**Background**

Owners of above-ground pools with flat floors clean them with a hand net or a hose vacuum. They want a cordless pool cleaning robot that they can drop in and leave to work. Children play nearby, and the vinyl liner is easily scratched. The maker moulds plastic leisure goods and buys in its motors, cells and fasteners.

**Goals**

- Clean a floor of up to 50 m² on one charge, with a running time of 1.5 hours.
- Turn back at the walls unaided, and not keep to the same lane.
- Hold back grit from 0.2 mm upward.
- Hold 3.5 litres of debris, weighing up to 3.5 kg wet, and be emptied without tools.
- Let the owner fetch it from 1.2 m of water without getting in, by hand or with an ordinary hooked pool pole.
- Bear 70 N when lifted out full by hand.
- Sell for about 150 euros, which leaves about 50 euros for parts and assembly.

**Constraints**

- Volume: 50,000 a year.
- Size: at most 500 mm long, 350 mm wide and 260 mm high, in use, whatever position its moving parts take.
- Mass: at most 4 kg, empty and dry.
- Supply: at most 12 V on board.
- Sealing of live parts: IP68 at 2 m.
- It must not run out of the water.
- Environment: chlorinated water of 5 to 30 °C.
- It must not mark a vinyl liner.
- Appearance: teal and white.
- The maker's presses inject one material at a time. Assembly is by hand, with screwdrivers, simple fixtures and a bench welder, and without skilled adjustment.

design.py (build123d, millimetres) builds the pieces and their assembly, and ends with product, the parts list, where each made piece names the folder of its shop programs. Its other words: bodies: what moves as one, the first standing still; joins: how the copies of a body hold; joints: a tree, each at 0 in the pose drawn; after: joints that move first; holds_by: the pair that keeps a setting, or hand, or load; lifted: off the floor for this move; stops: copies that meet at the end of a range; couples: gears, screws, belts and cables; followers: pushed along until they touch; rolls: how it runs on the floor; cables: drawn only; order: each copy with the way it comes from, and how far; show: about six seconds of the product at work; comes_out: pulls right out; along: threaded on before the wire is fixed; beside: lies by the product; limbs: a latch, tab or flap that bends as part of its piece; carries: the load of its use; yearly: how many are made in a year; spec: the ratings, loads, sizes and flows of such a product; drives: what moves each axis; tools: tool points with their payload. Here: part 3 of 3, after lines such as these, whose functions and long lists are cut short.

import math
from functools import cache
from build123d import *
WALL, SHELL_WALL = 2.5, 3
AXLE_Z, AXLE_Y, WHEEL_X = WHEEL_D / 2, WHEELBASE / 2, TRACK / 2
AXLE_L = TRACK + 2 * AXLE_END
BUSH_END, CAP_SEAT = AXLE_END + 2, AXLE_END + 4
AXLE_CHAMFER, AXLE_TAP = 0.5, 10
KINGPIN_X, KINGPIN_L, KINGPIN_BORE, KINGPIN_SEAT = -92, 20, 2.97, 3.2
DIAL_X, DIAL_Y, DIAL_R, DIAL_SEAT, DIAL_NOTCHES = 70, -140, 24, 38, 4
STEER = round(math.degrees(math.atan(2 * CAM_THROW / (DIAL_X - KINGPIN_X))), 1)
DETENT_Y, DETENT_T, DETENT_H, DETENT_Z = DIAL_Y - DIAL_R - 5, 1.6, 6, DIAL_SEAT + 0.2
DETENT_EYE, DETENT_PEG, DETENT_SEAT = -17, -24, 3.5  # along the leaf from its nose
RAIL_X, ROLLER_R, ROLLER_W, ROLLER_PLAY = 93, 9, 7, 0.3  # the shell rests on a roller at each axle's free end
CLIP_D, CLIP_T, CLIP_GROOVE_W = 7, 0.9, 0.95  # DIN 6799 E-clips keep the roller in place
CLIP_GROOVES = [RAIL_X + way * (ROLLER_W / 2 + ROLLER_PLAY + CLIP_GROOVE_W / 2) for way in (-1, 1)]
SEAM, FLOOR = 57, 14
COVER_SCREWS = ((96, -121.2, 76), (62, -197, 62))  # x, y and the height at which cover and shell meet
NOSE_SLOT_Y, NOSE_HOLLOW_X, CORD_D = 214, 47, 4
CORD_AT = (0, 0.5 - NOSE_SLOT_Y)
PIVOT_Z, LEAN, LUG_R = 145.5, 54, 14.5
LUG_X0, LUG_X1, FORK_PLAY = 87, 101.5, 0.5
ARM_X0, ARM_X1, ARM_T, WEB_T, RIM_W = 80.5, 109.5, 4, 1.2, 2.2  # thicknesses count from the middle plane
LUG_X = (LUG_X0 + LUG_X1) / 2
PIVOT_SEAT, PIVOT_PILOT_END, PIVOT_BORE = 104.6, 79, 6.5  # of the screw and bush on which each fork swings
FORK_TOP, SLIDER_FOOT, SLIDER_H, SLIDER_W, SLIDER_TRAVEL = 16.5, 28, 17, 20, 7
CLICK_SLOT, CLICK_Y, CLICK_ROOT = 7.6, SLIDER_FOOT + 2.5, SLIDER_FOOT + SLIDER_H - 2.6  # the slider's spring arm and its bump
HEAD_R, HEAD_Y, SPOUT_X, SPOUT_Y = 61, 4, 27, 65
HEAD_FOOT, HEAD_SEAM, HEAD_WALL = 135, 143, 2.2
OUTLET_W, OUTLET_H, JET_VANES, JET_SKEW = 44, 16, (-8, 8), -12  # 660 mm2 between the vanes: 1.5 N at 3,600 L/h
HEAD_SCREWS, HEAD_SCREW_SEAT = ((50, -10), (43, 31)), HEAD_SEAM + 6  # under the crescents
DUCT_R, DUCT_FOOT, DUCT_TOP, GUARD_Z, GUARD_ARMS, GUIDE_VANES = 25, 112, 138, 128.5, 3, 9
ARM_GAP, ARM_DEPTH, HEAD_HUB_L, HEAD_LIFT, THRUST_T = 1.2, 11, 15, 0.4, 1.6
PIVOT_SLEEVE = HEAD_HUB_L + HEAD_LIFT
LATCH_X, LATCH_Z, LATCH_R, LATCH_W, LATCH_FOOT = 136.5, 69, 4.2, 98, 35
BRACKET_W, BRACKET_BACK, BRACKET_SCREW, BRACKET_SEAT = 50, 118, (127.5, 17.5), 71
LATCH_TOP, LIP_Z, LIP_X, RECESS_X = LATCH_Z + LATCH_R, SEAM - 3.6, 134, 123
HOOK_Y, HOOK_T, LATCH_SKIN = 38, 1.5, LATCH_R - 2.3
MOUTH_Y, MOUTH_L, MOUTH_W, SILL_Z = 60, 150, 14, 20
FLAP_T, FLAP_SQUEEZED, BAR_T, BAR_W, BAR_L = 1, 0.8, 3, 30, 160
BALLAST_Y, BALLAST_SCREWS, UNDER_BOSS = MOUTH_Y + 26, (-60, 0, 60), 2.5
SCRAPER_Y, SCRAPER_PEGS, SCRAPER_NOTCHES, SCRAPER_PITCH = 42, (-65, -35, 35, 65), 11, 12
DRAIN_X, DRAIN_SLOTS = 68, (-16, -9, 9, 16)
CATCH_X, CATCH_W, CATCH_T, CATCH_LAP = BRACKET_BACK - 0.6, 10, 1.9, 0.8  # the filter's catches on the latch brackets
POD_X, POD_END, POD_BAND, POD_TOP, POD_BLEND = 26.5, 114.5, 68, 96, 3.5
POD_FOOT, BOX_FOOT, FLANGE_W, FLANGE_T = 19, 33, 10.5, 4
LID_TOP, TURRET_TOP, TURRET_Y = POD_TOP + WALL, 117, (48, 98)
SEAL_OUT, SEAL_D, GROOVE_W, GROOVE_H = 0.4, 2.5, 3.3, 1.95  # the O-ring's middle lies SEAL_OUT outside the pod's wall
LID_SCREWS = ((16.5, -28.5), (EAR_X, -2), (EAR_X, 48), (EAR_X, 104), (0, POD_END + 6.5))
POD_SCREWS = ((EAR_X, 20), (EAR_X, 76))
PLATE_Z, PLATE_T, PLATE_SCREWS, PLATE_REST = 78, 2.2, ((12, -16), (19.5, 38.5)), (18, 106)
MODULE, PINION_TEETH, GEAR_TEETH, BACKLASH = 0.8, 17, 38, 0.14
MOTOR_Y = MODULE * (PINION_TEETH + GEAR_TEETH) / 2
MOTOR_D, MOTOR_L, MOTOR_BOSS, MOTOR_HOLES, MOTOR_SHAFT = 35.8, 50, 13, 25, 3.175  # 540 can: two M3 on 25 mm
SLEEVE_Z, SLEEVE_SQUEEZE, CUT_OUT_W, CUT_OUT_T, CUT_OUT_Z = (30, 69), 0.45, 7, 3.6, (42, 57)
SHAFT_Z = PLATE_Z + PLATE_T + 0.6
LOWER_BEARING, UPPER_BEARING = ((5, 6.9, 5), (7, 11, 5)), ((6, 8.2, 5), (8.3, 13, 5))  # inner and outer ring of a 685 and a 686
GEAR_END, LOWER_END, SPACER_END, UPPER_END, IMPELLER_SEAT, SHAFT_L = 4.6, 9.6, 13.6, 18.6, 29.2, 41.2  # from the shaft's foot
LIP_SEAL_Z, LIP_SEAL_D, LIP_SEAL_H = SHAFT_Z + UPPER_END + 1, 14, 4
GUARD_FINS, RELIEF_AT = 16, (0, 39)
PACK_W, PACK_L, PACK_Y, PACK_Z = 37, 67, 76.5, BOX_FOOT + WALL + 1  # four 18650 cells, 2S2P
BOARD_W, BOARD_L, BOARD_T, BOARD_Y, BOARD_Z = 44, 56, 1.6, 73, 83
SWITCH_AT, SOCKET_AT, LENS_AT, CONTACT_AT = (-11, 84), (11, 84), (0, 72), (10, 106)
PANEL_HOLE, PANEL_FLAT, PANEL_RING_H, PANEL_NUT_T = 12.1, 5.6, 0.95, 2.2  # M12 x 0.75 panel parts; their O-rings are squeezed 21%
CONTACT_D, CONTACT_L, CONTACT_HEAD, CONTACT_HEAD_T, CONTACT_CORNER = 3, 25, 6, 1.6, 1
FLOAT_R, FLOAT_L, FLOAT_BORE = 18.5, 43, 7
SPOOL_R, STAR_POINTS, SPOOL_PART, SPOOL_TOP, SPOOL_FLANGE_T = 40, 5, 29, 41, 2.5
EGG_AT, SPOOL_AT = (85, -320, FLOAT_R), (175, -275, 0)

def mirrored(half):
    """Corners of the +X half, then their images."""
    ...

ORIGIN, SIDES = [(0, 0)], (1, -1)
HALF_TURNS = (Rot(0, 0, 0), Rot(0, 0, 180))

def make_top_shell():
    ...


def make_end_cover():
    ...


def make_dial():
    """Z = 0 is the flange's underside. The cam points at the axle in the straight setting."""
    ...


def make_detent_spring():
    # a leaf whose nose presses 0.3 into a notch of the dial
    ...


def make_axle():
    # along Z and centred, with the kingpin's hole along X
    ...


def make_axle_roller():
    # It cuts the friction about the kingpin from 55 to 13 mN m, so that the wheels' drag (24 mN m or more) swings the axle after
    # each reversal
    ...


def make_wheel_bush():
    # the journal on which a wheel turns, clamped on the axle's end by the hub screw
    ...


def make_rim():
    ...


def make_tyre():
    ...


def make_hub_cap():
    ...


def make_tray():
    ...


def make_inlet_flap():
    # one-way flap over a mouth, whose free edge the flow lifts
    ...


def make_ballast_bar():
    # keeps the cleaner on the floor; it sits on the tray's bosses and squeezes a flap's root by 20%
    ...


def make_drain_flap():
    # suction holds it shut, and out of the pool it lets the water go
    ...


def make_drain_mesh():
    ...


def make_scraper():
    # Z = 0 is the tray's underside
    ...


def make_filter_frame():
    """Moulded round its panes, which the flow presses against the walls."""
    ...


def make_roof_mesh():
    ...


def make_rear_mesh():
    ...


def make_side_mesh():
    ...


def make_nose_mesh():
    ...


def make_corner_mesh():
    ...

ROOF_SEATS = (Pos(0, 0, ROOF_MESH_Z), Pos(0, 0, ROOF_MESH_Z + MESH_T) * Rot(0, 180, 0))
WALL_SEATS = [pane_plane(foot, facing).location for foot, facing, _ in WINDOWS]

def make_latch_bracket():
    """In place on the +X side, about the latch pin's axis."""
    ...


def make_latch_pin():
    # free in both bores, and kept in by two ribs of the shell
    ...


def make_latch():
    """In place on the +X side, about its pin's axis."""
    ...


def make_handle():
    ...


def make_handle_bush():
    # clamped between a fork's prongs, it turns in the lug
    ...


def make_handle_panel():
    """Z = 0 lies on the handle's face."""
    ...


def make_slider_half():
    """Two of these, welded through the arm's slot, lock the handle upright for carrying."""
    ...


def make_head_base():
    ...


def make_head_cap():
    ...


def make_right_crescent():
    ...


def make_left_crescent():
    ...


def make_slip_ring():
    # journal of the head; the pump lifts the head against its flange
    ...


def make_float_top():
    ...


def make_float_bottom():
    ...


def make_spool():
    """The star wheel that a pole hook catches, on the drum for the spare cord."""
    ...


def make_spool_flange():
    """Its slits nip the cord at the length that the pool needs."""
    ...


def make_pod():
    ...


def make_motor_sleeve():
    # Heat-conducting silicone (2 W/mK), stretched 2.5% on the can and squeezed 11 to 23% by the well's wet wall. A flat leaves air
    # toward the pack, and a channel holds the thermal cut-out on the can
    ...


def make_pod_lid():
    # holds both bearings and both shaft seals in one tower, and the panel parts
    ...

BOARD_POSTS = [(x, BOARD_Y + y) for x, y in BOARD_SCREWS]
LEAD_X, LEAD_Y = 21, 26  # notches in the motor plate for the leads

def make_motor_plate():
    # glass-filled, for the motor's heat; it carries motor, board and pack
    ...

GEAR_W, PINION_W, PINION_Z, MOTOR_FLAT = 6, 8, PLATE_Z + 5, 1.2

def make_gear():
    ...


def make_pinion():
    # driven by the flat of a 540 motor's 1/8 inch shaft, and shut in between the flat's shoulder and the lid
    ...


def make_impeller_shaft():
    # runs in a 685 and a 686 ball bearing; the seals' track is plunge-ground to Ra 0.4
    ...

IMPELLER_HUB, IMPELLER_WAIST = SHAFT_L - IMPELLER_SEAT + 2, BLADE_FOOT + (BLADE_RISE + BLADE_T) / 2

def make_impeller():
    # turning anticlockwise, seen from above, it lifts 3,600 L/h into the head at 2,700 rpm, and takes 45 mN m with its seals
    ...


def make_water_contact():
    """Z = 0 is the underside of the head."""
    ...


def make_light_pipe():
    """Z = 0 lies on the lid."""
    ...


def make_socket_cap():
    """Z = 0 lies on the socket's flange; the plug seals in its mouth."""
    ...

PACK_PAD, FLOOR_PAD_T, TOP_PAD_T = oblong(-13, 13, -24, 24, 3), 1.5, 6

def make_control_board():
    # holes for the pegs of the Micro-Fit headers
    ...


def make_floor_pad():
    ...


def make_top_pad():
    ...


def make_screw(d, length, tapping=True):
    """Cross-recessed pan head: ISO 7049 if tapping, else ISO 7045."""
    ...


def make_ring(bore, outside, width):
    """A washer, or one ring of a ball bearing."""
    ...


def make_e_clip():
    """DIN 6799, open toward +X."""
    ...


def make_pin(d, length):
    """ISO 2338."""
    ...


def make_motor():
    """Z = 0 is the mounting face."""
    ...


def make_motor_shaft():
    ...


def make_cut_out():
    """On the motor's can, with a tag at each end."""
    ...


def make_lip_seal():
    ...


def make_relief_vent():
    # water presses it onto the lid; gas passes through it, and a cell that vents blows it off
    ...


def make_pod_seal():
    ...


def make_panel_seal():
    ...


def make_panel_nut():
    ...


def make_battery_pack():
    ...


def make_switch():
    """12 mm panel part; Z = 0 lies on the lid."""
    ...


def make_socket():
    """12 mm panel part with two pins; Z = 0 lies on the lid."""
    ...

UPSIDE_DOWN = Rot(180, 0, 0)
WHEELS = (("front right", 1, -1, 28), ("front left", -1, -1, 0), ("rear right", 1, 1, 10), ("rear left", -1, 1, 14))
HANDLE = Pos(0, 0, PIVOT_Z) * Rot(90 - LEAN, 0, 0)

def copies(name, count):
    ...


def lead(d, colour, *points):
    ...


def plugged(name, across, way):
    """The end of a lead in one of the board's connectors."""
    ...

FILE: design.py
def cord():
    """From under the front bar, through the egg float, and wound on the spool."""
    # knots hold it under the bar and place the egg
    (ex, ey, ez), (sx, sy, _), r = EGG_AT, SPOOL_AT, FLOAT_R + 3.8
    points = [((*CORD_AT, 68), (0, 0, 1)), ((0, -NOSE_SLOT_Y, 82), (0, -0.4, 1)), ((-3, -NOSE_SLOT_Y - 11, 87), (-0.4, -1, 0)),
              ((-8, -NOSE_SLOT_Y - 24, 73), (0, -0.25, -1)), ((2, -255, 16), (0.1, -0.7, -1)),
              ((7, -284, 2.2), (0.3, -1, 0)), ((32, -318, 5), (1, -0.5, 0.3)), ((ex - FLOAT_L / 2 - 2, ey, ez), (1, 0, 0)),
              ((ex + FLOAT_L / 2 + 2, ey, ez), (1, 0, 0)), ((140, -308, 9), (1, 0.45, -0.2))]
    for k in range(21):
        a = math.radians(90 * k - 90)
        points.append(((sx + r * math.cos(a), sy + r * math.sin(a), 5.5 + 1.06 * k), (-math.sin(a), math.cos(a), 0.03)))
    return lead(CORD_D, "white", *points)


if __name__ == "__main__":
    cover, dial, detent, axle = make_end_cover(), make_dial(), make_detent_spring(), make_axle()
    bush, rim, tyre, hub_cap = make_wheel_bush(), make_rim(), make_tyre(), make_hub_cap()
    flap, ballast, scraper = make_inlet_flap(), make_ballast_bar(), make_scraper()
    bracket, latch, slider, contact = make_latch_bracket(), make_latch(), make_slider_half(), make_water_contact()
    float_top, float_bottom, side_mesh, corner_mesh = make_float_top(), make_float_bottom(), make_side_mesh(), make_corner_mesh()
    long_screw, short_screw, small_screw = make_screw(3.5, 16), make_screw(3.5, 13), make_screw(2.9, 9.5)
    hub_screw, motor_screw = make_screw(3, 12, False), make_screw(3, 6, False)
    kingpin, latch_pin, handle_bush, handle_screw = make_pin(3, KINGPIN_L), make_latch_pin(), make_handle_bush(), make_screw(3.5, 25)
    panel_seal, panel_nut = make_panel_seal(), make_panel_nut()
    hubs = [Pos(side * WHEEL_X, end * AXLE_Y, AXLE_Z) * Rot(0, side * 90, 0) * Rot(0, 0, turn) for _, side, end, turn in WHEELS]
    cover_seats = [Pos(side * x, y, z - WALL) for x, y, z in COVER_SCREWS for side in SIDES]

    bracket_seats = [Pos(BRACKET_SCREW[0], side * BRACKET_SCREW[1], BRACKET_SEAT) for side in SIDES]
    roller, e_clip, roof_mesh, rear_mesh, lip_seal = make_axle_roller(), make_e_clip(), make_roof_mesh(), make_rear_mesh(), make_lip_seal()
    floats = [Pos(EGG_AT) * Rot(0, 90, 0), Pos(SPOOL_AT) * Pos(0, 0, SPOOL_TOP - 2)]
    assembly = Compound(children=[
        make_top_shell(),  # Top shell-1
        *[turn * cover for turn in HALF_TURNS],  # End cover
        *[turn * seat * UPSIDE_DOWN * short_screw for turn in HALF_TURNS for seat in cover_seats],  # Cover screw
        *[turn * Pos(DIAL_X, DIAL_Y, DIAL_SEAT) * dial for turn in HALF_TURNS],  # Dial
        *[turn * Pos(DIAL_X, DETENT_Y, DETENT_Z) * detent for turn in HALF_TURNS],  # Detent spring
        *[turn * Pos(DIAL_X + DETENT_EYE, DETENT_Y, DETENT_Z + DETENT_SEAT) * small_screw for turn in HALF_TURNS],  # Detent screw
        *[turn * Pos(0, -AXLE_Y, AXLE_Z) * Rot(0, 90, 0) * axle for turn in HALF_TURNS],  # Axle
        *[turn * Pos(KINGPIN_X, -AXLE_Y, AXLE_Z - KINGPIN_L / 2) * kingpin for turn in HALF_TURNS],  # Kingpin
        *[turn * Pos(RAIL_X, -AXLE_Y, AXLE_Z) * Rot(0, 90, 0) * roller for turn in HALF_TURNS],  # Axle roller
        *[turn * Pos(x - CLIP_T / 2, -AXLE_Y, AXLE_Z) * Rot(0, 90, 0) * e_clip for turn in HALF_TURNS for x in CLIP_GROOVES],  # Roller clip
        *[hub * bush for hub in hubs],  # Wheel bush
        *[hub * rim for hub in hubs],  # Rim
        *[hub * tyre for hub in hubs],  # Tyre
        *[hub * hub_cap for hub in hubs],  # Hub cap
        *[hub * Pos(0, 0, CAP_SEAT) * hub_screw for hub in hubs],  # Hub screw
        make_tray(),  # Tray-1
        *[turn * Pos(0, BALLAST_Y, SILL_Z) * flap for turn in HALF_TURNS],  # Inlet flap
        *[turn * Pos(0, BALLAST_Y, SILL_Z + FLAP_SQUEEZED) * ballast for turn in HALF_TURNS],  # Ballast bar
        *[turn * Pos(x, BALLAST_Y, SILL_Z + FLAP_SQUEEZED + BAR_T) * small_screw for turn in HALF_TURNS for x in BALLAST_SCREWS],  # Ballast screw
        *[turn * Pos(0, SCRAPER_Y, FLOOR) * scraper for turn in HALF_TURNS],  # Scraper
        Pos(DRAIN_X, 0, FLOOR + WALL) * make_drain_mesh(),  # Drain mesh-1
        Pos(DRAIN_X, 0, FLOOR - FLAP_T) * make_drain_flap(),  # Drain flap-1
        Pos(DRAIN_X, 0, FLOOR - FLAP_SQUEEZED - 0.5) * make_ring(3.2, 7, 0.5),  # Drain washer-1
        Pos(DRAIN_X, 0, FLOOR - FLAP_SQUEEZED - 0.5) * UPSIDE_DOWN * make_screw(2.9, 6.5),  # Drain screw-1
        make_filter_frame(),  # Filter frame-1
        *[seat * roof_mesh for seat in ROOF_SEATS],  # Roof mesh
        *[seat * rear_mesh for seat in ROOF_SEATS],  # Rear mesh
        *[seat * side_mesh for seat in WALL_SEATS[:4]],  # Side mesh
        WALL_SEATS[4] * make_nose_mesh(),  # Nose mesh-1
        *[seat * corner_mesh for seat in WALL_SEATS[5:]],  # Corner mesh
        *[turn * Pos(LATCH_X, 0, LATCH_Z) * bracket for turn in HALF_TURNS],  # Latch bracket
        *[turn * Pos(LATCH_X, 0, LATCH_Z) * latch for turn in HALF_TURNS],  # Latch
        *[turn * Pos(LATCH_X, 0, LATCH_Z) * Rot(90, 0, 0) * latch_pin for turn in HALF_TURNS],  # Latch pin
        *[turn * seat * UPSIDE_DOWN * short_screw for turn in HALF_TURNS for seat in bracket_seats],  # Latch screw
        HANDLE * make_handle(),  # Handle-1
        HANDLE * Pos(0, 0, ARM_T) * make_handle_panel(),  # Handle panel-1
        *[HANDLE * Pos(side * LUG_X, 0, 0) * Rot(0, turn, 0) * slider for side in SIDES for turn in (0, 180)],  # Slider half
        *[turn * Pos(LUG_X0 - FORK_PLAY, 0, PIVOT_Z) * Rot(0, 90, 0) * handle_bush for turn in HALF_TURNS],  # Handle bush
        *[turn * Pos(PIVOT_SEAT, 0, PIVOT_Z) * Rot(0, 90, 0) * handle_screw for turn in HALF_TURNS],  # Handle screw
        Pos(0, 0, DUCT_TOP) * make_slip_ring(),  # Slip ring-1
        make_head_base(),  # Head base-1
        Pos(0, 0, DUCT_TOP + THRUST_T + PIVOT_SLEEVE) * handle_screw,  # Pivot screw-1
        make_head_cap(),  # Head cap-1
        *[Pos(x, y, HEAD_SCREW_SEAT) * small_screw for x, y in mirrored(HEAD_SCREWS)],  # Head screw
        make_right_crescent(),  # Right crescent-1
        make_left_crescent(),  # Left crescent-1
        make_pod(),  # Pod-1
        Pos(0, 0, POD_TOP - GROOVE_H / 2) * make_pod_seal(),  # Pod seal-1
        make_pod_lid(),  # Pod lid-1
        Pos(*RELIEF_AT, LID_TOP) * make_relief_vent(),  # Relief vent-1
        *[Pos(x, y, LID_TOP) * small_screw for x, y in mirrored(LID_SCREWS)],  # Lid screw
        *[Pos(x, y, POD_TOP - FLANGE_T) * UPSIDE_DOWN * long_screw for x, y in mirrored(POD_SCREWS)],  # Pod screw
        make_motor_plate(),  # Motor plate-1
        *[Pos(x, y, PLATE_Z) * UPSIDE_DOWN * small_screw for x, y in mirrored(PLATE_SCREWS)],  # Plate screw
        Pos(0, MOTOR_Y, PLATE_Z) * make_motor(),  # Motor-1
        Pos(0, MOTOR_Y, PLATE_Z) * Rot(0, 0, -90) * make_motor_shaft(),  # Motor rotor-1
        *[Pos(side * MOTOR_HOLES / 2, MOTOR_Y, PLATE_Z + PLATE_T) * motor_screw for side in SIDES],  # Motor screw
        Pos(0, MOTOR_Y, PINION_Z) * Rot(0, 0, -90) * make_pinion(),  # Pinion-1
        Pos(0, MOTOR_Y, 0) * make_motor_sleeve(),  # Motor sleeve-1
        Pos(0, MOTOR_Y - MOTOR_D / 2, 0) * make_cut_out(),  # Thermal switch-1
        Pos(0, 0, SHAFT_Z) * make_gear(),  # Gear-1
        Pos(0, 0, SHAFT_Z) * make_impeller_shaft(),  # Impeller shaft-1
        Pos(0, 0, SHAFT_Z + GEAR_END) * make_ring(*LOWER_BEARING[0]),  # Lower bearing inner-1
        Pos(0, 0, SHAFT_Z + GEAR_END) * make_ring(*LOWER_BEARING[1]),  # Lower bearing outer-1
        Pos(0, 0, SHAFT_Z + SPACER_END) * make_ring(*UPPER_BEARING[0]),  # Upper bearing inner-1
        Pos(0, 0, SHAFT_Z + SPACER_END) * make_ring(*UPPER_BEARING[1]),  # Upper bearing outer-1
        *[Pos(0, 0, LIP_SEAL_Z + k * LIP_SEAL_H) * lip_seal for k in range(2)],  # Shaft seal
        Pos(0, 0, SHAFT_Z + IMPELLER_SEAT) * make_impeller(),  # Impeller-1
        Pos(0, 0, SHAFT_Z + IMPELLER_SEAT + IMPELLER_HUB) * make_screw(3, 8, False),  # Impeller screw-1
        Pos(0, PACK_Y, BOX_FOOT + WALL) * make_floor_pad(),  # Floor pad-1
        Pos(0, PACK_Y, PACK_Z) * make_battery_pack(),  # Battery pack-1
        Pos(0, PACK_Y, PLATE_Z - TOP_PAD_T) * make_top_pad(),  # Top pad-1
        Pos(0, BOARD_Y, BOARD_Z) * make_control_board(),  # Control board-1
        *[Pos(x, y, BOARD_Z + BOARD_T) * small_screw for x, y in BOARD_POSTS],  # Board screw
        Pos(*SWITCH_AT, TURRET_TOP) * make_switch(),  # Power switch-1
        Pos(*SOCKET_AT, TURRET_TOP) * make_socket(),  # Charging socket-1
        *[Pos(x, y, TURRET_TOP - PANEL_RING_H / 2) * panel_seal for x, y in (SWITCH_AT, SOCKET_AT)],  # Panel seal
        *[Pos(x, y, TURRET_TOP - WALL - PANEL_NUT_T) * panel_nut for x, y in (SWITCH_AT, SOCKET_AT)],  # Panel nut
        Pos(*SOCKET_AT, TURRET_TOP + 2) * make_socket_cap(),  # Socket cap-1
        Pos(*LENS_AT, TURRET_TOP) * make_light_pipe(),  # Light pipe-1
        *[Pos(x, y, TURRET_TOP) * contact for x, y in mirrored([CONTACT_AT])],  # Water contact
        *[place * float_top for place in floats],  # Float top
        *[place * UPSIDE_DOWN * float_bottom for place in floats],  # Float bottom
        Pos(SPOOL_AT) * Rot(0, 0, -6) * make_spool(),  # Spool-1
        Pos(SPOOL_AT) * Rot(0, 0, 110) * make_spool_flange(),  # Spool flange-1
    ])


TEAL, WHITE, GREY, MESH = "#00a3b4 plastic", "#eceef6 plastic", "#b9b9bc plastic", "#9aa6a8 fabric"
MADE = {
    "ABS": {"Top shell": TEAL, "End cover": WHITE, "Dial": TEAL, "Rim": WHITE, "Hub cap": TEAL, "Tray": WHITE, "Filter frame": GREY,
            "Latch bracket": GREY, "Handle": WHITE, "Handle panel": GREY, "Slider half": GREY, "Head base": WHITE, "Head cap": WHITE,
            "Right crescent": TEAL, "Left crescent": TEAL, "Pod": WHITE, "Pod lid": WHITE},
    "acetal (POM)": {"Latch": GREY, "Detent spring": WHITE, "Wheel bush": WHITE, "Handle bush": WHITE, "Slip ring": WHITE,
                     "Gear": WHITE, "Impeller": WHITE, "Axle roller": WHITE},
    "PA6-GF30": {"Pinion": "black plastic", "Motor plate": "black plastic"},
    "PP": {"Float top": WHITE, "Float bottom": WHITE, "Spool": WHITE, "Spool flange": WHITE},
    "PC": {"Light pipe": "clear"},
    "PVC": {"Tyre": GREY},  # soft PVC, Shore A 80
    "TPE": {"Scraper": GREY},
    "silicone": {"Inlet flap": GREY, "Drain flap": GREY, "Socket cap": TEAL, "Motor sleeve": GREY},
    "fabric": {"Roof mesh": MESH, "Rear mesh": MESH, "Side mesh": MESH, "Nose mesh": MESH, "Corner mesh": MESH, "Drain mesh": MESH},
    "foam": {"Floor pad": "black foam", "Top pad": "black foam"},
    "stainless steel 316": {"Axle": "stainless steel", "Impeller shaft": "stainless steel", "Water contact": "stainless steel"},
    "stainless steel 304": {"Ballast bar": "stainless steel", "Latch pin": "stainless steel"},
    "FR4": {"Control board": "green plastic"},
}
STAINLESS = {"Cover screw": "TAPPING 3.5x13", "Latch screw": "TAPPING 3.5x13", "Pod screw": "TAPPING 3.5x16",
             "Pivot screw": "TAPPING 3.5x25", "Handle screw": "TAPPING 3.5x25", "Drain screw": "TAPPING 2.9x6.5",
             **dict.fromkeys(("Detent screw", "Ballast screw", "Head screw", "Lid screw", "Plate screw", "Board screw"), "TAPPING 2.9x9.5"),
             # the metric screws come with a locking patch
             "Hub screw": "ISO7045 M3x12", "Motor screw": "ISO7045 M3x6", "Impeller screw": "ISO7045 M3x8",
             "Drain washer": "ISO7089 M3", "Kingpin": f"ISO2338 3x{KINGPIN_L}", "Roller clip": f"DIN6799 {CLIP_D}"}
MOTOR = "brushed DC motor RS-540, 7.4 V 21 W, 6000 rpm at 22 mNm"
RATIO = GEAR_TEETH / PINION_TEETH

pieces = {name: {"folder": name.lower().replace(" ", "_"), "material": material, "finish": finish} for material, names in MADE.items()
          for name, finish in names.items()}
pieces |= {name: {"bought": size, "material": "stainless steel 316", "finish": "stainless steel"} for name, size in STAINLESS.items()}
pieces |= {f"{place} bearing {ring}": {"bought": f"BEARING {size}"} for place, size in (("Lower", 685), ("Upper", 686))
           for ring in ("inner", "outer")}
pieces |= {
    "Motor": {"bought": MOTOR, "material": "steel", "finish": "zinc steel", "grams": 160,
              "threads": [{"male": False, "d": 3, "pitch": 0.5, "from": [x, 0, 0], "to": [x, 0, -5]}
                          for x, _ in mirrored([(MOTOR_HOLES / 2, 0)])]},
    "Motor rotor": {"bought": MOTOR, "material": "steel", "finish": "steel", "grams": 5},
    "Thermal switch": {"bought": "bimetal thermal cut-out 75 C, normally closed, 24 V 10 A", "material": "PBT-GF30",
                       "finish": "white plastic", "grams": 2},
    "Shaft seal": {"bought": "greased shaft seal 7 x 14 x 4 with stainless spring", "material": "rubber NBR", "finish": "black rubber",
                   "grams": 1},
    "Relief vent": {"bought": "self-adhesive pressure-relief vent 10 mm, ePTFE on polyester, IP68", "material": "PET",
                    "finish": "white plastic", "grams": 0.1},
    "Pod seal": {"bought": "silicone O-ring 110 x 2.5", "material": "silicone", "finish": "red rubber", "grams": 2},
    "Battery pack": {"bought": "lithium-ion battery pack 7.4 V 5.2 Ah, 18650 2S2P, with protection board and thermistor", "material": "PVC",
                     "finish": "blue plastic", "grams": 200},
    "Power switch": {"bought": "latching push switch 12 mm IP68, 24 V 6 A", "material": "PA6", "finish": TEAL, "grams": 6},
    "Panel seal": {"bought": "ORING 12x1.2", "material": "silicone", "finish": "red rubber"},
    "Panel nut": {"bought": "panel nut M12 x 0.75, 14 across flats", "material": "brass", "finish": "chrome", "grams": 1,
                  "threads": [{"male": False, "d": 12, "pitch": 0.75, "from": [0, 0, 0], "to": [0, 0, PANEL_NUT_T]}]},
    "Charging socket": {"bought": "two-pin charging socket 12 mm IP68, 8.4 V 1 A", "material": "PA6", "finish": "black plastic", "grams": 4},
}
for name in ("Power switch", "Charging socket"):
    pieces[name]["threads"] = [{"male": True, "d": 12, "pitch": 0.75, "from": [0, 0, -1], "to": [0, 0, -10]}]
pieces["Detent spring"]["flexible"] = True
pieces["Axle"]["threads"] = [{"male": False, "d": 3, "pitch": 0.5, "from": [0, 0, way * AXLE_L / 2],
                              "to": [0, 0, way * (AXLE_L / 2 - AXLE_TAP)]} for way in SIDES]

PANES = [*copies("Roof mesh", 2), *copies("Rear mesh", 2), *copies("Side mesh", 4), "Nose mesh-1", *copies("Corner mesh", 4)]
POTTED = ["Light pipe-1", *copies("Water contact", 2)]
UP, DOWN = [0, 0, 1], [0, 0, -1]
HEAD_RANGE = [-9.7, 181.8]  # the head's turn at the toes of both upper pallets
UPPER_REST, LOWER_REST = 1.6, 167.7  # and where it waits on the near upper pallet, and on the far lower one
ALONG_ARM = [0, math.sin(math.radians(LEAN)), math.cos(math.radians(LEAN))]
PANEL_WAY = [0, -ALONG_ARM[2], ALONG_ARM[1]]


def on_handle(x, along, out):
    return [x, along * ALONG_ARM[1] + out * PANEL_WAY[1], PIVOT_Z + along * ALONG_ARM[2] + out * PANEL_WAY[2]]


def put(names, way=None, travel=30):
    return {"put": [names] if isinstance(names, str) else names} | ({"from": list(way), "travel": travel} if way else {})


def group(name, *steps):
    return {"group": name, "steps": list(steps)}


def wheel_steps(k):
    out = [WHEELS[k - 1][1], 0, 0]
    return [put(f"Wheel bush-{k}", out, 45), group(f"wheel {k}", put(f"Rim-{k}"), put(f"Tyre-{k}", out, 45)), put(f"@wheel {k}", out, 45),
            put(f"Hub cap-{k}", out), put(f"Hub screw-{k}", out)]


def motor_lead(side, colour, *start):
    """From the pod's nose along the +X wall into plug J3."""
    return lead(1.6, colour, *start, ((12, -3, 73.5 + side), (1, 0.2, 0)), ((LEAD_X, 8, 73.5 + side), (0, 1, 0)),
                ((LEAD_X, 18 - side, 73.5 + side), (0, 1, 0)), ((LEAD_X, LEAD_Y - side * 1.2, 80.5), UP),
                ((14, 35 - side, 86), (-1, 0.8, 0.1)), plugged("motor", -side * 1.5, 1))


def motor_leads():
    """The red lead runs through the thermal cut-out to plus (J3.1), the black one to the MOSFET (J3.2). So fed, the motor turns
    clockwise, seen from its pinion, and the impeller anticlockwise."""
    tag = lambda side: ((side * 7, MOTOR_Y - 11.3, PLATE_Z - MOTOR_L - 3), (-side * 0.4, -1, 0))
    low, high = (((0, MOTOR_Y - MOTOR_D / 2 - CUT_OUT_T / 2, z), UP) for z in (CUT_OUT_Z[0] - 2, CUT_OUT_Z[1] + 2))
    return [lead(1.6, "red", tag(1), ((0, low[0][1], SLEEVE_Z[0] + 1), UP), low),
            motor_lead(-1, "red", high, ((0, high[0][1], SLEEVE_Z[1]), UP)),
            motor_lead(1, "black", tag(-1), ((-1.5, -3.5, 34), UP), ((-1.5, -4.5, 65), UP))]


def pack_lead(k, d, colour):
    """From the pack's shoulder over the partition into pin k of plug J1. Pack and board sit on one plate, so it is plugged in the open."""
    x, z = -20.6 + 0.9 * abs(k), PLATE_Z - 5 + 1.5 * k
    return lead(d, colour, ((-15.9, 70 - k * 3, PACK_Z + PACK_W - 2.6), (-1, -1, 0.5)), ((x, 55, z), (0, -1, 0)), ((x, 35, z), (0, -1, 0)),
                ((-LEAD_X, LEAD_Y + k * 1.8, 79), UP), ((-14, 34 + k, 86), (1, 0.8, 0.1)), plugged("pack", -k * 3, 1))


def panel_lead(at, plug, side, drop, colour):
    """From a tag of the switch or the socket, in a service loop under the turret, into the plug below."""
    x, y = at
    return lead(1.6, colour, ((x + side * 3, y - 1.4, TURRET_TOP - drop + 1.5), (0, -1, 0)), ((x + side * 3, 62, 109), (0, -1, 0)),
                ((x + side * 2, 56, 103), DOWN),
                ((x + side * 1.2, 64, 96.8), (0, 1, 0)), ((x + side * 1.2, 80, 96.8), (0, 1, 0)), ((x + side * 1.2, 85, 92), DOWN),
                plugged(plug, side * 1.2, -1))


def water_lead(side):
    """From a socket crimped on a contact's tip, in a service loop, into plug J5."""
    x, y = CONTACT_AT
    return lead(1, "yellow", ((side * x, y, TURRET_TOP - CONTACT_L + 0.5), (-side, -1, 0)), ((side * 3, 94, 92.5), (0, -1, 0)),
                ((side * 3, 80, 101), UP),
                ((side * 2, 85, 107), (0, 1, 0)), ((side, 90, 100), DOWN), ((side, 99, 93.8), (0, 1, 0)), ((side, 105, 90.5), DOWN),
                plugged("water", side, -1))


product = {
    "name": "Cordless jet-driven pool cleaner",
    "yearly": 50000,
    "pieces": pieces,
    "bodies": {
        "frame": ["Top shell-1"],
        **{f"{end} axle": [f"Axle-{k}", f"Kingpin-{k}",
                           *(f"{name}-{n}" for name in ("Roller clip", "Wheel bush", "Hub cap", "Hub screw") for n in (2 * k - 1, 2 * k))]
           for k, end in ((1, "front"), (2, "rear"))},
        **{f"{name} wheel": [f"Rim-{k}", f"Tyre-{k}"] for k, (name, *_) in enumerate(WHEELS, 1)},
        "front roller": ["Axle roller-1"], "rear roller": ["Axle roller-2"],
        "front dial": ["Dial-1"], "rear dial": ["Dial-2"],
        "right latch": ["Latch-1"], "left latch": ["Latch-2"],
        "tray": ["Tray-1", *copies("Inlet flap", 2), *copies("Ballast bar", 2), *copies("Ballast screw", 6), *copies("Scraper", 2),
                 "Drain mesh-1", "Drain flap-1", "Drain washer-1", "Drain screw-1"],
        "filter": ["Filter frame-1", *PANES],
        "handle": ["Handle-1", "Handle panel-1", *copies("Handle bush", 2), *copies("Handle screw", 2)],
        "right slider": copies("Slider half", 4)[:2], "left slider": copies("Slider half", 4)[2:],
        "head": ["Head base-1", "Head cap-1", *copies("Head screw", 4), "Right crescent-1", "Left crescent-1"],
        "impeller": ["Impeller shaft-1", "Gear-1", "Impeller-1", "Impeller screw-1", "Lower bearing inner-1", "Upper bearing inner-1"],
        "rotor": ["Motor rotor-1", "Pinion-1"],
    },
    "joins": [
        *([f"Kingpin-{k}", f"Axle-{k}", "press"] for k in (1, 2)),
        *([f"Tyre-{k}", f"Rim-{k}", "snap"] for k in (1, 2, 3, 4)),
        *([name, "Tray-1", "snap"] for name in copies("Scraper", 2)),
        *(["Filter frame-1", name, "overmould"] for name in PANES),
        # A hot tool melts the tray's ABS into the weave, which the water presses onto its seat
        ["Drain mesh-1", "Tray-1", "weld"],
        ["Handle panel-1", "Handle-1", "weld"], ["Slider half-1", "Slider half-2", "weld"], ["Slider half-3", "Slider half-4", "weld"],
        ["Right crescent-1", "Head cap-1", "snap"], ["Left crescent-1", "Head cap-1", "snap"],
        ["Impeller screw-1", "Impeller shaft-1", "glue"],  # thread locker; the flat, not the screw, drives the impeller
        ["Pinion-1", "Motor rotor-1", "press"], ["Gear-1", "Impeller shaft-1", "press"],
        ["Lower bearing inner-1", "Impeller shaft-1", "press"], ["Upper bearing inner-1", "Impeller shaft-1", "press"],
        ["Lower bearing outer-1", "Pod lid-1", "press"], ["Upper bearing outer-1", "Pod lid-1", "press"],
        *([name, "Pod lid-1", "press"] for name in copies("Shaft seal", 2)),
        ["Motor sleeve-1", "Motor-1", "press"], ["Thermal switch-1", "Motor-1", "glue"],  # with heat-conducting adhesive
        ["Socket cap-1", "Charging socket-1", "press"],  # a soft plug, pulled out by hand for each charge
        *([name, "Pod lid-1", "glue"] for name in (*POTTED, "Relief vent-1")),
        # The foam pads are self-adhesive, and the pack peels off its pad
        ["Floor pad-1", "Pod-1", "glue"], ["Battery pack-1", "Top pad-1", "glue"], ["Top pad-1", "Motor plate-1", "glue"],
        ["Float top-1", "Float bottom-1", "weld"], ["Float top-2", "Float bottom-2", "weld"], ["Float bottom-2", "Spool-1", "weld"],
        ["Spool flange-1", "Spool-1", "weld"],
    ],
    "joints": [
        {"name": "impeller", "type": "hinge", "on": "frame", "moves": "impeller", "at": [0, 0, SHAFT_Z + SPACER_END], "axis": UP},
        {"name": "rotor", "type": "hinge", "on": "frame", "moves": "rotor", "at": [0, MOTOR_Y, PLATE_Z], "axis": UP},
        {"name": "handle", "type": "hinge", "on": "frame", "moves": "handle", "at": [0, 0, PIVOT_Z], "axis": [1, 0, 0],
         "range": [0, 2 * LEAN], "holds_by": "load"},
        # The water turns the head on without end, half a turn at each swing of the handle; this range is from one upper pallet
        # round to the other
        {"name": "head", "type": "hinge", "on": "frame", "moves": "head", "at": [0, 0, DUCT_TOP + 5], "axis": UP,
         "range": HEAD_RANGE, "after": {"handle": 2 * LEAN}, "holds_by": "load"},
        *({"name": f"{name} slider", "type": "slide", "on": "handle", "moves": f"{name} slider",
           "at": on_handle(side * LUG_X, SLIDER_FOOT, 0), "axis": [-v for v in ALONG_ARM],
           "range": [0, SLIDER_TRAVEL], "after": {"handle": LEAN}, "holds_by": [f"{name} click", "Handle-1"]}
          for name, side in (("right", 1), ("left", -1))),
        *({"name": f"{end} dial", "type": "hinge", "on": "frame", "moves": f"{end} dial", "at": [way * DIAL_X, way * DIAL_Y, DIAL_SEAT],
           "axis": UP, "holds_by": [f"{end} detent", f"Dial-{k}"]} for end, way, k in (("front", 1, 1), ("rear", -1, 2))),
        *({"name": f"{end} axle", "type": "hinge", "on": "frame", "moves": f"{end} axle", "at": [way * KINGPIN_X, -way * AXLE_Y, AXLE_Z],
           "axis": UP, "range": [0, STEER], "after": {f"{end} dial": 180}, "holds_by": "load"} for end, way in (("front", 1), ("rear", -1))),
        *({"name": f"{end} roller", "type": "hinge", "on": f"{end} axle", "moves": f"{end} roller",
           "at": [way * RAIL_X, -way * AXLE_Y, AXLE_Z], "axis": [1, 0, 0]} for end, way in (("front", 1), ("rear", -1))),
        *({"name": f"{name} wheel", "type": "hinge", "on": f"{name.split()[0]} axle", "moves": f"{name} wheel",
           "at": [side * WHEEL_X, end * AXLE_Y, AXLE_Z], "axis": [1, 0, 0]} for name, side, end, _ in WHEELS),
        *({"name": f"{name} latch", "type": "hinge", "on": "frame", "moves": f"{name} latch", "at": [side * LATCH_X, 0, LATCH_Z],
           "axis": [0, -side, 0], "range": [0, 92], "holds_by": [f"{name} hooks", "Tray-1"]} for name, side in (("right", 1), ("left", -1))),
        {"name": "tray", "type": "slide", "on": "frame", "moves": "tray", "at": [0, 0, SEAM], "axis": DOWN, "range": [0, 90],
         "after": {"right latch": 60, "left latch": 60}, "comes_out": True, "lifted": True, "holds_by": ["right hooks", "Tray-1"]},
        {"name": "filter", "type": "slide", "on": "frame", "moves": "filter", "at": [0, 0, SEAM], "axis": DOWN, "range": [0, 88],
         "after": {"right latch": 60, "left latch": 60, "tray": 90}, "comes_out": True, "lifted": True,
         "holds_by": ["right catch", "Latch bracket-1"]},
    ],
    "stops": [
        *({"joint": "handle", "at": at, "between": ["Handle-1", "Top shell-1"]} for at in (0, 2 * LEAN)),
        *({"joint": f"{name} slider", "at": at, "between": [f"Slider half-{k}", "Handle-1"]} for name, k in (("right", 1), ("left", 3))
          for at in (0, SLIDER_TRAVEL)),
        *({"joint": f"{end} axle", "at": at, "between": [f"Axle-{k}", f"{other}-{k}"]} for end, k in (("front", 1), ("rear", 2))
          for at, other in ((0, "End cover"), (STEER, "Dial"))),
        *({"joint": "head", "at": at, "between": ["Head cap-1", "Handle-1"]} for at in HEAD_RANGE),
        {"joint": "tray", "at": 0, "between": ["Tray-1", "Top shell-1"]},
        {"joint": "filter", "at": 0, "between": ["Filter frame-1", "Top shell-1"]},
    ],
    "couples": [{"follows": "rotor", "drive": "impeller", "ratio": -RATIO, "between": ["Pinion-1", "Gear-1"]}],
    "limbs": [
        *({"name": f"{end} flap", "of": f"Inlet flap-{k}", "box": [[-BAR_L, -BAR_L, -1], [BAR_L, -BAR_W / 2 - 1, 2]],
           "at": [0, way * (BALLAST_Y - BAR_W / 2 - 1), SILL_Z + FLAP_T], "axis": [-way, 0, 0], "range": [0, 30]}
          for end, way, k in (("rear", 1, 1), ("front", -1, 2))),
        *({"name": f"{name} hooks", "of": f"Latch-{k}",
           "box": [[-10, -LATCH_W, LIP_Z - LATCH_Z - 4], [LATCH_SKIN - 0.1, LATCH_W, LIP_Z - LATCH_Z + 2]],
           "at": [side * (LATCH_X + LATCH_SKIN), 0, LIP_Z - HOOK_T / 2], "axis": [0, -side, 0], "range": [0, 5]}
          for name, side, k in (("right", 1, 1), ("left", -1, 2))),
        *({"name": f"{end} detent", "of": f"Detent spring-{k}", "box": [[DETENT_EYE + 3.5, -5, -1], [5, 5, DETENT_H + 1]],
           "at": [way * (DIAL_X + DETENT_EYE + 3.5), way * DETENT_Y, DETENT_Z + DETENT_H / 2], "axis": DOWN, "range": [0, 6]}
          for end, way, k in (("front", 1, 1), ("rear", -1, 2))),
        *({"name": f"{name} click", "of": f"Slider half-{k}", "box": [[CLICK_SLOT, SLIDER_FOOT - 1, 0], [SLIDER_W, CLICK_ROOT, 5]],
           "at": on_handle(side * (LUG_X + SLIDER_W / 2 - 1), CLICK_ROOT, side * (WEB_T + 1.2)),
           "axis": [-side * v for v in PANEL_WAY], "range": [0, 5]} for name, side, k in (("right", 1, 1), ("left", -1, 4))),
        *({"name": f"{name} catch", "of": "Filter frame-1", "at": [side * (CATCH_X - CATCH_T / 2), 0, SEAM + 0.5], "axis": [0, -side, 0],
           "range": [0, 4],
           "box": [[side * CATCH_X - 2.5, -CATCH_W, SEAM + 0.5], [side * CATCH_X + 2.5, CATCH_W, LATCH_TOP + 6]]}
          for name, side in (("right", 1), ("left", -1))),
    ],
    "followers": [
        *({"joint": limb, "between": [limb, other], "toward": -1} for limb, other in
          (("right hooks", "Tray-1"), ("left hooks", "Tray-1"), ("front detent", "Dial-1"), ("rear detent", "Dial-2"),
           ("right click", "Handle-1"), ("left click", "Handle-1"), ("right catch", "Latch bracket-1"), ("left catch", "Latch bracket-2"))),
    ],
    "rolls": {"along": [0, -1, 0], "wheels": [[f"{name} wheel", f"Tyre-{k}"] for k, (name, *_) in enumerate(WHEELS, 1)]},
    # 22 mNm x 38/17 x 0.96 at 2,680 rpm; the board starts the motor softly and trips it at 6 A. The wheels only roll: the jet pushes.
    "drives": [{"joint": "impeller", "by": ["Motor-1", "Motor rotor-1"], "rated": 0.047, "peak": 0.1, "speed": 16100, "brake": False}],
    "tools": [{"on": "Tray-1", "at": [0, 0, FLOOR + WALL], "payload_kg": 3.5}],
    "carries": [{"on": ["Tray-1"], "newtons": 35}],
    "beside": [*copies("Float top", 2), *copies("Float bottom", 2), "Spool-1", "Spool flange-1"],
    # Rails: pack 7.4 V (6 to 8.4 V), 2.8 A running -> J1 -> slow fuse F1 5 A -> J2 -> power switch -> switched rail.
    # Motor: switched rail -> J3 -> thermal cut-out -> motor -> MOSFET Q1 -> shunt. The power switch is the stop: it cuts the motor.
    # Logic: 5 V, 15 mA from regulator U1, fed by the switched rail or the charger. Controller U2 reads the water contacts (J5), the
    # shunt, the pack's voltage and its thermistor (J1.2), and lights the lamp. It stops the motor at once at 6 A, after 10 s over
    # 3.6 A (fouled) or under 1.2 A (dry), with more than 10 kohm between the contacts, and with the pack over 55 C.
    # Heat: the motor loses 7 W through its sleeve and 2,900 mm2 of wet wall (4.2 K/W with the air's share); in water of 28 C its can
    # settles near 58 C, or 74 C just under the 3.6 A trip, and the cells near 40 C.
    # Charging: 8.4 V, 1 A from the wall charger (constant current, then constant voltage) -> socket -> J4 -> MOSFETs Q3, Q4 -> fuse ->
    # pack. U2 closes them only from 0 to 45 C and for 7 h at most; the charger's voltage holds Q1 off.
    "cables": [
        *motor_leads(),
        pack_lead(-1, 1.6, "red"), pack_lead(0, 1, "white"), pack_lead(1, 1.6, "black"),
        *(panel_lead(SWITCH_AT, "switch", side, 19, "red") for side in SIDES),
        *(panel_lead(SOCKET_AT, "charger", side, 16, colour) for side, colour in ((1, "red"), (-1, "black"))),
        *(water_lead(side) for side in SIDES),
        cord(),
    ],
    "order": [
        put("Top shell-1"),
        group("pod",
              put("Pod-1"), put("Floor pad-1", UP, 70), put("Pod seal-1", UP),
              group("lid",
                    # The upper bearing is pressed on the shaft by its inner ring and into the lid by its outer; a flat punch
                    # presses both rings of the lower one. The seals go on last, in sight, with grease between them.
                    put("Pod lid-1"),
                    group("shaft", put("Impeller shaft-1"), put(["Upper bearing outer-1", "Upper bearing inner-1"], DOWN)),
                    put("@shaft", UP, 40), put(["Lower bearing outer-1", "Lower bearing inner-1"], DOWN), put("Gear-1", DOWN),
                    put("Shaft seal-1", UP), put("Shaft seal-2", UP), put("Relief vent-1", UP),
                    put(POTTED, UP, 40), put(copies("Panel seal", 2), UP),
                    put(["Power switch-1", "Charging socket-1"], UP), put(copies("Panel nut", 2), DOWN), put("Socket cap-1", UP),
                    group("drive",
                          put("Motor plate-1"), put(["Motor-1", "Motor rotor-1"], DOWN), put(copies("Motor screw", 2), UP),
                          put("Pinion-1", UP), put("Thermal switch-1", [0, -1, 0]), put("Motor sleeve-1", DOWN, 60),
                          put("Control board-1", UP), put(copies("Board screw", 2), UP), put("Top pad-1", DOWN),
                          put("Battery pack-1", DOWN, 60)),
                    put("@drive", DOWN, 50), put(copies("Plate screw", 4), DOWN, 60)),
              put("@lid", UP, 80), put(copies("Lid screw", 9), UP), put("Impeller-1", UP), put("Impeller screw-1", UP)),

        put("@pod", DOWN, 80), put(copies("Pod screw", 4), DOWN, 80),
        put("Head base-1", UP), put("Slip ring-1", UP), put("Pivot screw-1", UP),
        put("Head cap-1", UP, 12), put(copies("Head screw", 4), UP), put(["Right crescent-1", "Left crescent-1"], UP, 16),
        group("handle", put("Handle-1"), put("Handle panel-1", PANEL_WAY), put(["Slider half-1", "Slider half-3"], PANEL_WAY),
              put(["Slider half-2", "Slider half-4"], [-v for v in PANEL_WAY])),
        put("Handle bush-1", [1, 0, 0]), put("Handle bush-2", [-1, 0, 0]), put("@handle", PANEL_WAY, 60),
        put("Handle screw-1", [1, 0, 0], 40), put("Handle screw-2", [-1, 0, 0], 40),
        *(step for k in (1, 2) for step in (
            group(f"end {k}", put(f"End cover-{k}"), put(f"Dial-{k}", UP, 60), put(f"Detent spring-{k}", UP, 40),
                  put(f"Detent screw-{k}", UP, 40),
                  group(f"axle {k}", put(f"Axle-{k}"), put(f"Kingpin-{k}", UP), put(f"Axle roller-{k}", [3 - 2 * k, 0, 0], 60),
                        put(copies("Roller clip", 4)[2 * k - 2:2 * k], UP, 15)),
                  put(f"@axle {k}", UP, 40)),
            put(f"@end {k}", DOWN, 40), put(copies("Cover screw", 8)[4 * k - 4:4 * k], DOWN, 80))),
        *(step for k in (1, 2, 3, 4) for step in wheel_steps(k)),
        group("filter", put(PANES), put("Filter frame-1", UP, 60)),  # moulded round its panes
        put("@filter", DOWN, 90),
        group("tray",
              put("Tray-1"), put(copies("Inlet flap", 2), UP, 50), put(copies("Ballast bar", 2), UP, 50),
              put(copies("Ballast screw", 6), UP, 50), put(copies("Scraper", 2), DOWN),
              put("Drain mesh-1", UP, 50), put("Drain flap-1", DOWN), put("Drain washer-1", DOWN), put("Drain screw-1", DOWN)),
        put("@tray", DOWN, 90),
        *(step for k in (1, 2) for step in (
            group(f"latch {k}", put(f"Latch bracket-{k}"), put(f"Latch-{k}", [3 - 2 * k, 0, 0]), put(f"Latch pin-{k}", [0, 1, 0], 110)),
            put(f"@latch {k}", [3 - 2 * k, 0, 0], 40), put(copies("Latch screw", 4)[2 * k - 2:2 * k], DOWN, 80))),
        group("egg", put("Float bottom-1"), put("Float top-1", [1, 0, 0])), put("@egg", UP),
        group("spool", put("Spool flange-1"), put("Spool-1", UP), put("Float bottom-2", UP), put("Float top-2", UP)), put("@spool", UP),
    ],
    "show": [
        {"move": {"front dial": 180, "rear dial": 90}, "seconds": 0.5},
        {"light": True, "seconds": 0.2},
        {"move": {"impeller": 180, "front flap": 28, "rear flap": 28, "head": UPPER_REST}, "seconds": 0.3},
        {"move": {"impeller": 1440, "roll": 300, "front axle": STEER, "front roller": -100}, "seconds": 1.5, "steady": True},
        {"move": {"impeller": 2160, "handle": LEAN}, "seconds": 0.7},
        {"move": {"impeller": 2880, "head": LOWER_REST}, "seconds": 0.8},
        {"move": {"impeller": 3420, "handle": 2 * LEAN, "front axle": 0, "front roller": 0, "rear axle": 2, "rear roller": 40},
         "seconds": 0.6},
        {"move": {"impeller": 3600, "head": HEAD_RANGE[1]}, "seconds": 0.2},
        {"move": {"impeller": 4860, "roll": 0}, "seconds": 1.5, "steady": True},
    ],
    "spec": {
        "grams": 3430, "volts": 7.4, "watts": 21, "ip": 68, "run_hours": 1.5,
        "flows": [{"of": "water", "bar": 0.02, "in": [0, MOUTH_Y, FLOOR + 2], "out": [0, SPOUT_Y - 2, HEAD_SEAM + OUTLET_H / 2],
                   "open": {"rear flap": 28, "front flap": 28}, "bore": 4}],
        "loads": [{"on": "Handle-1", "newtons": 70, "way": ALONG_ARM}],
    },
}
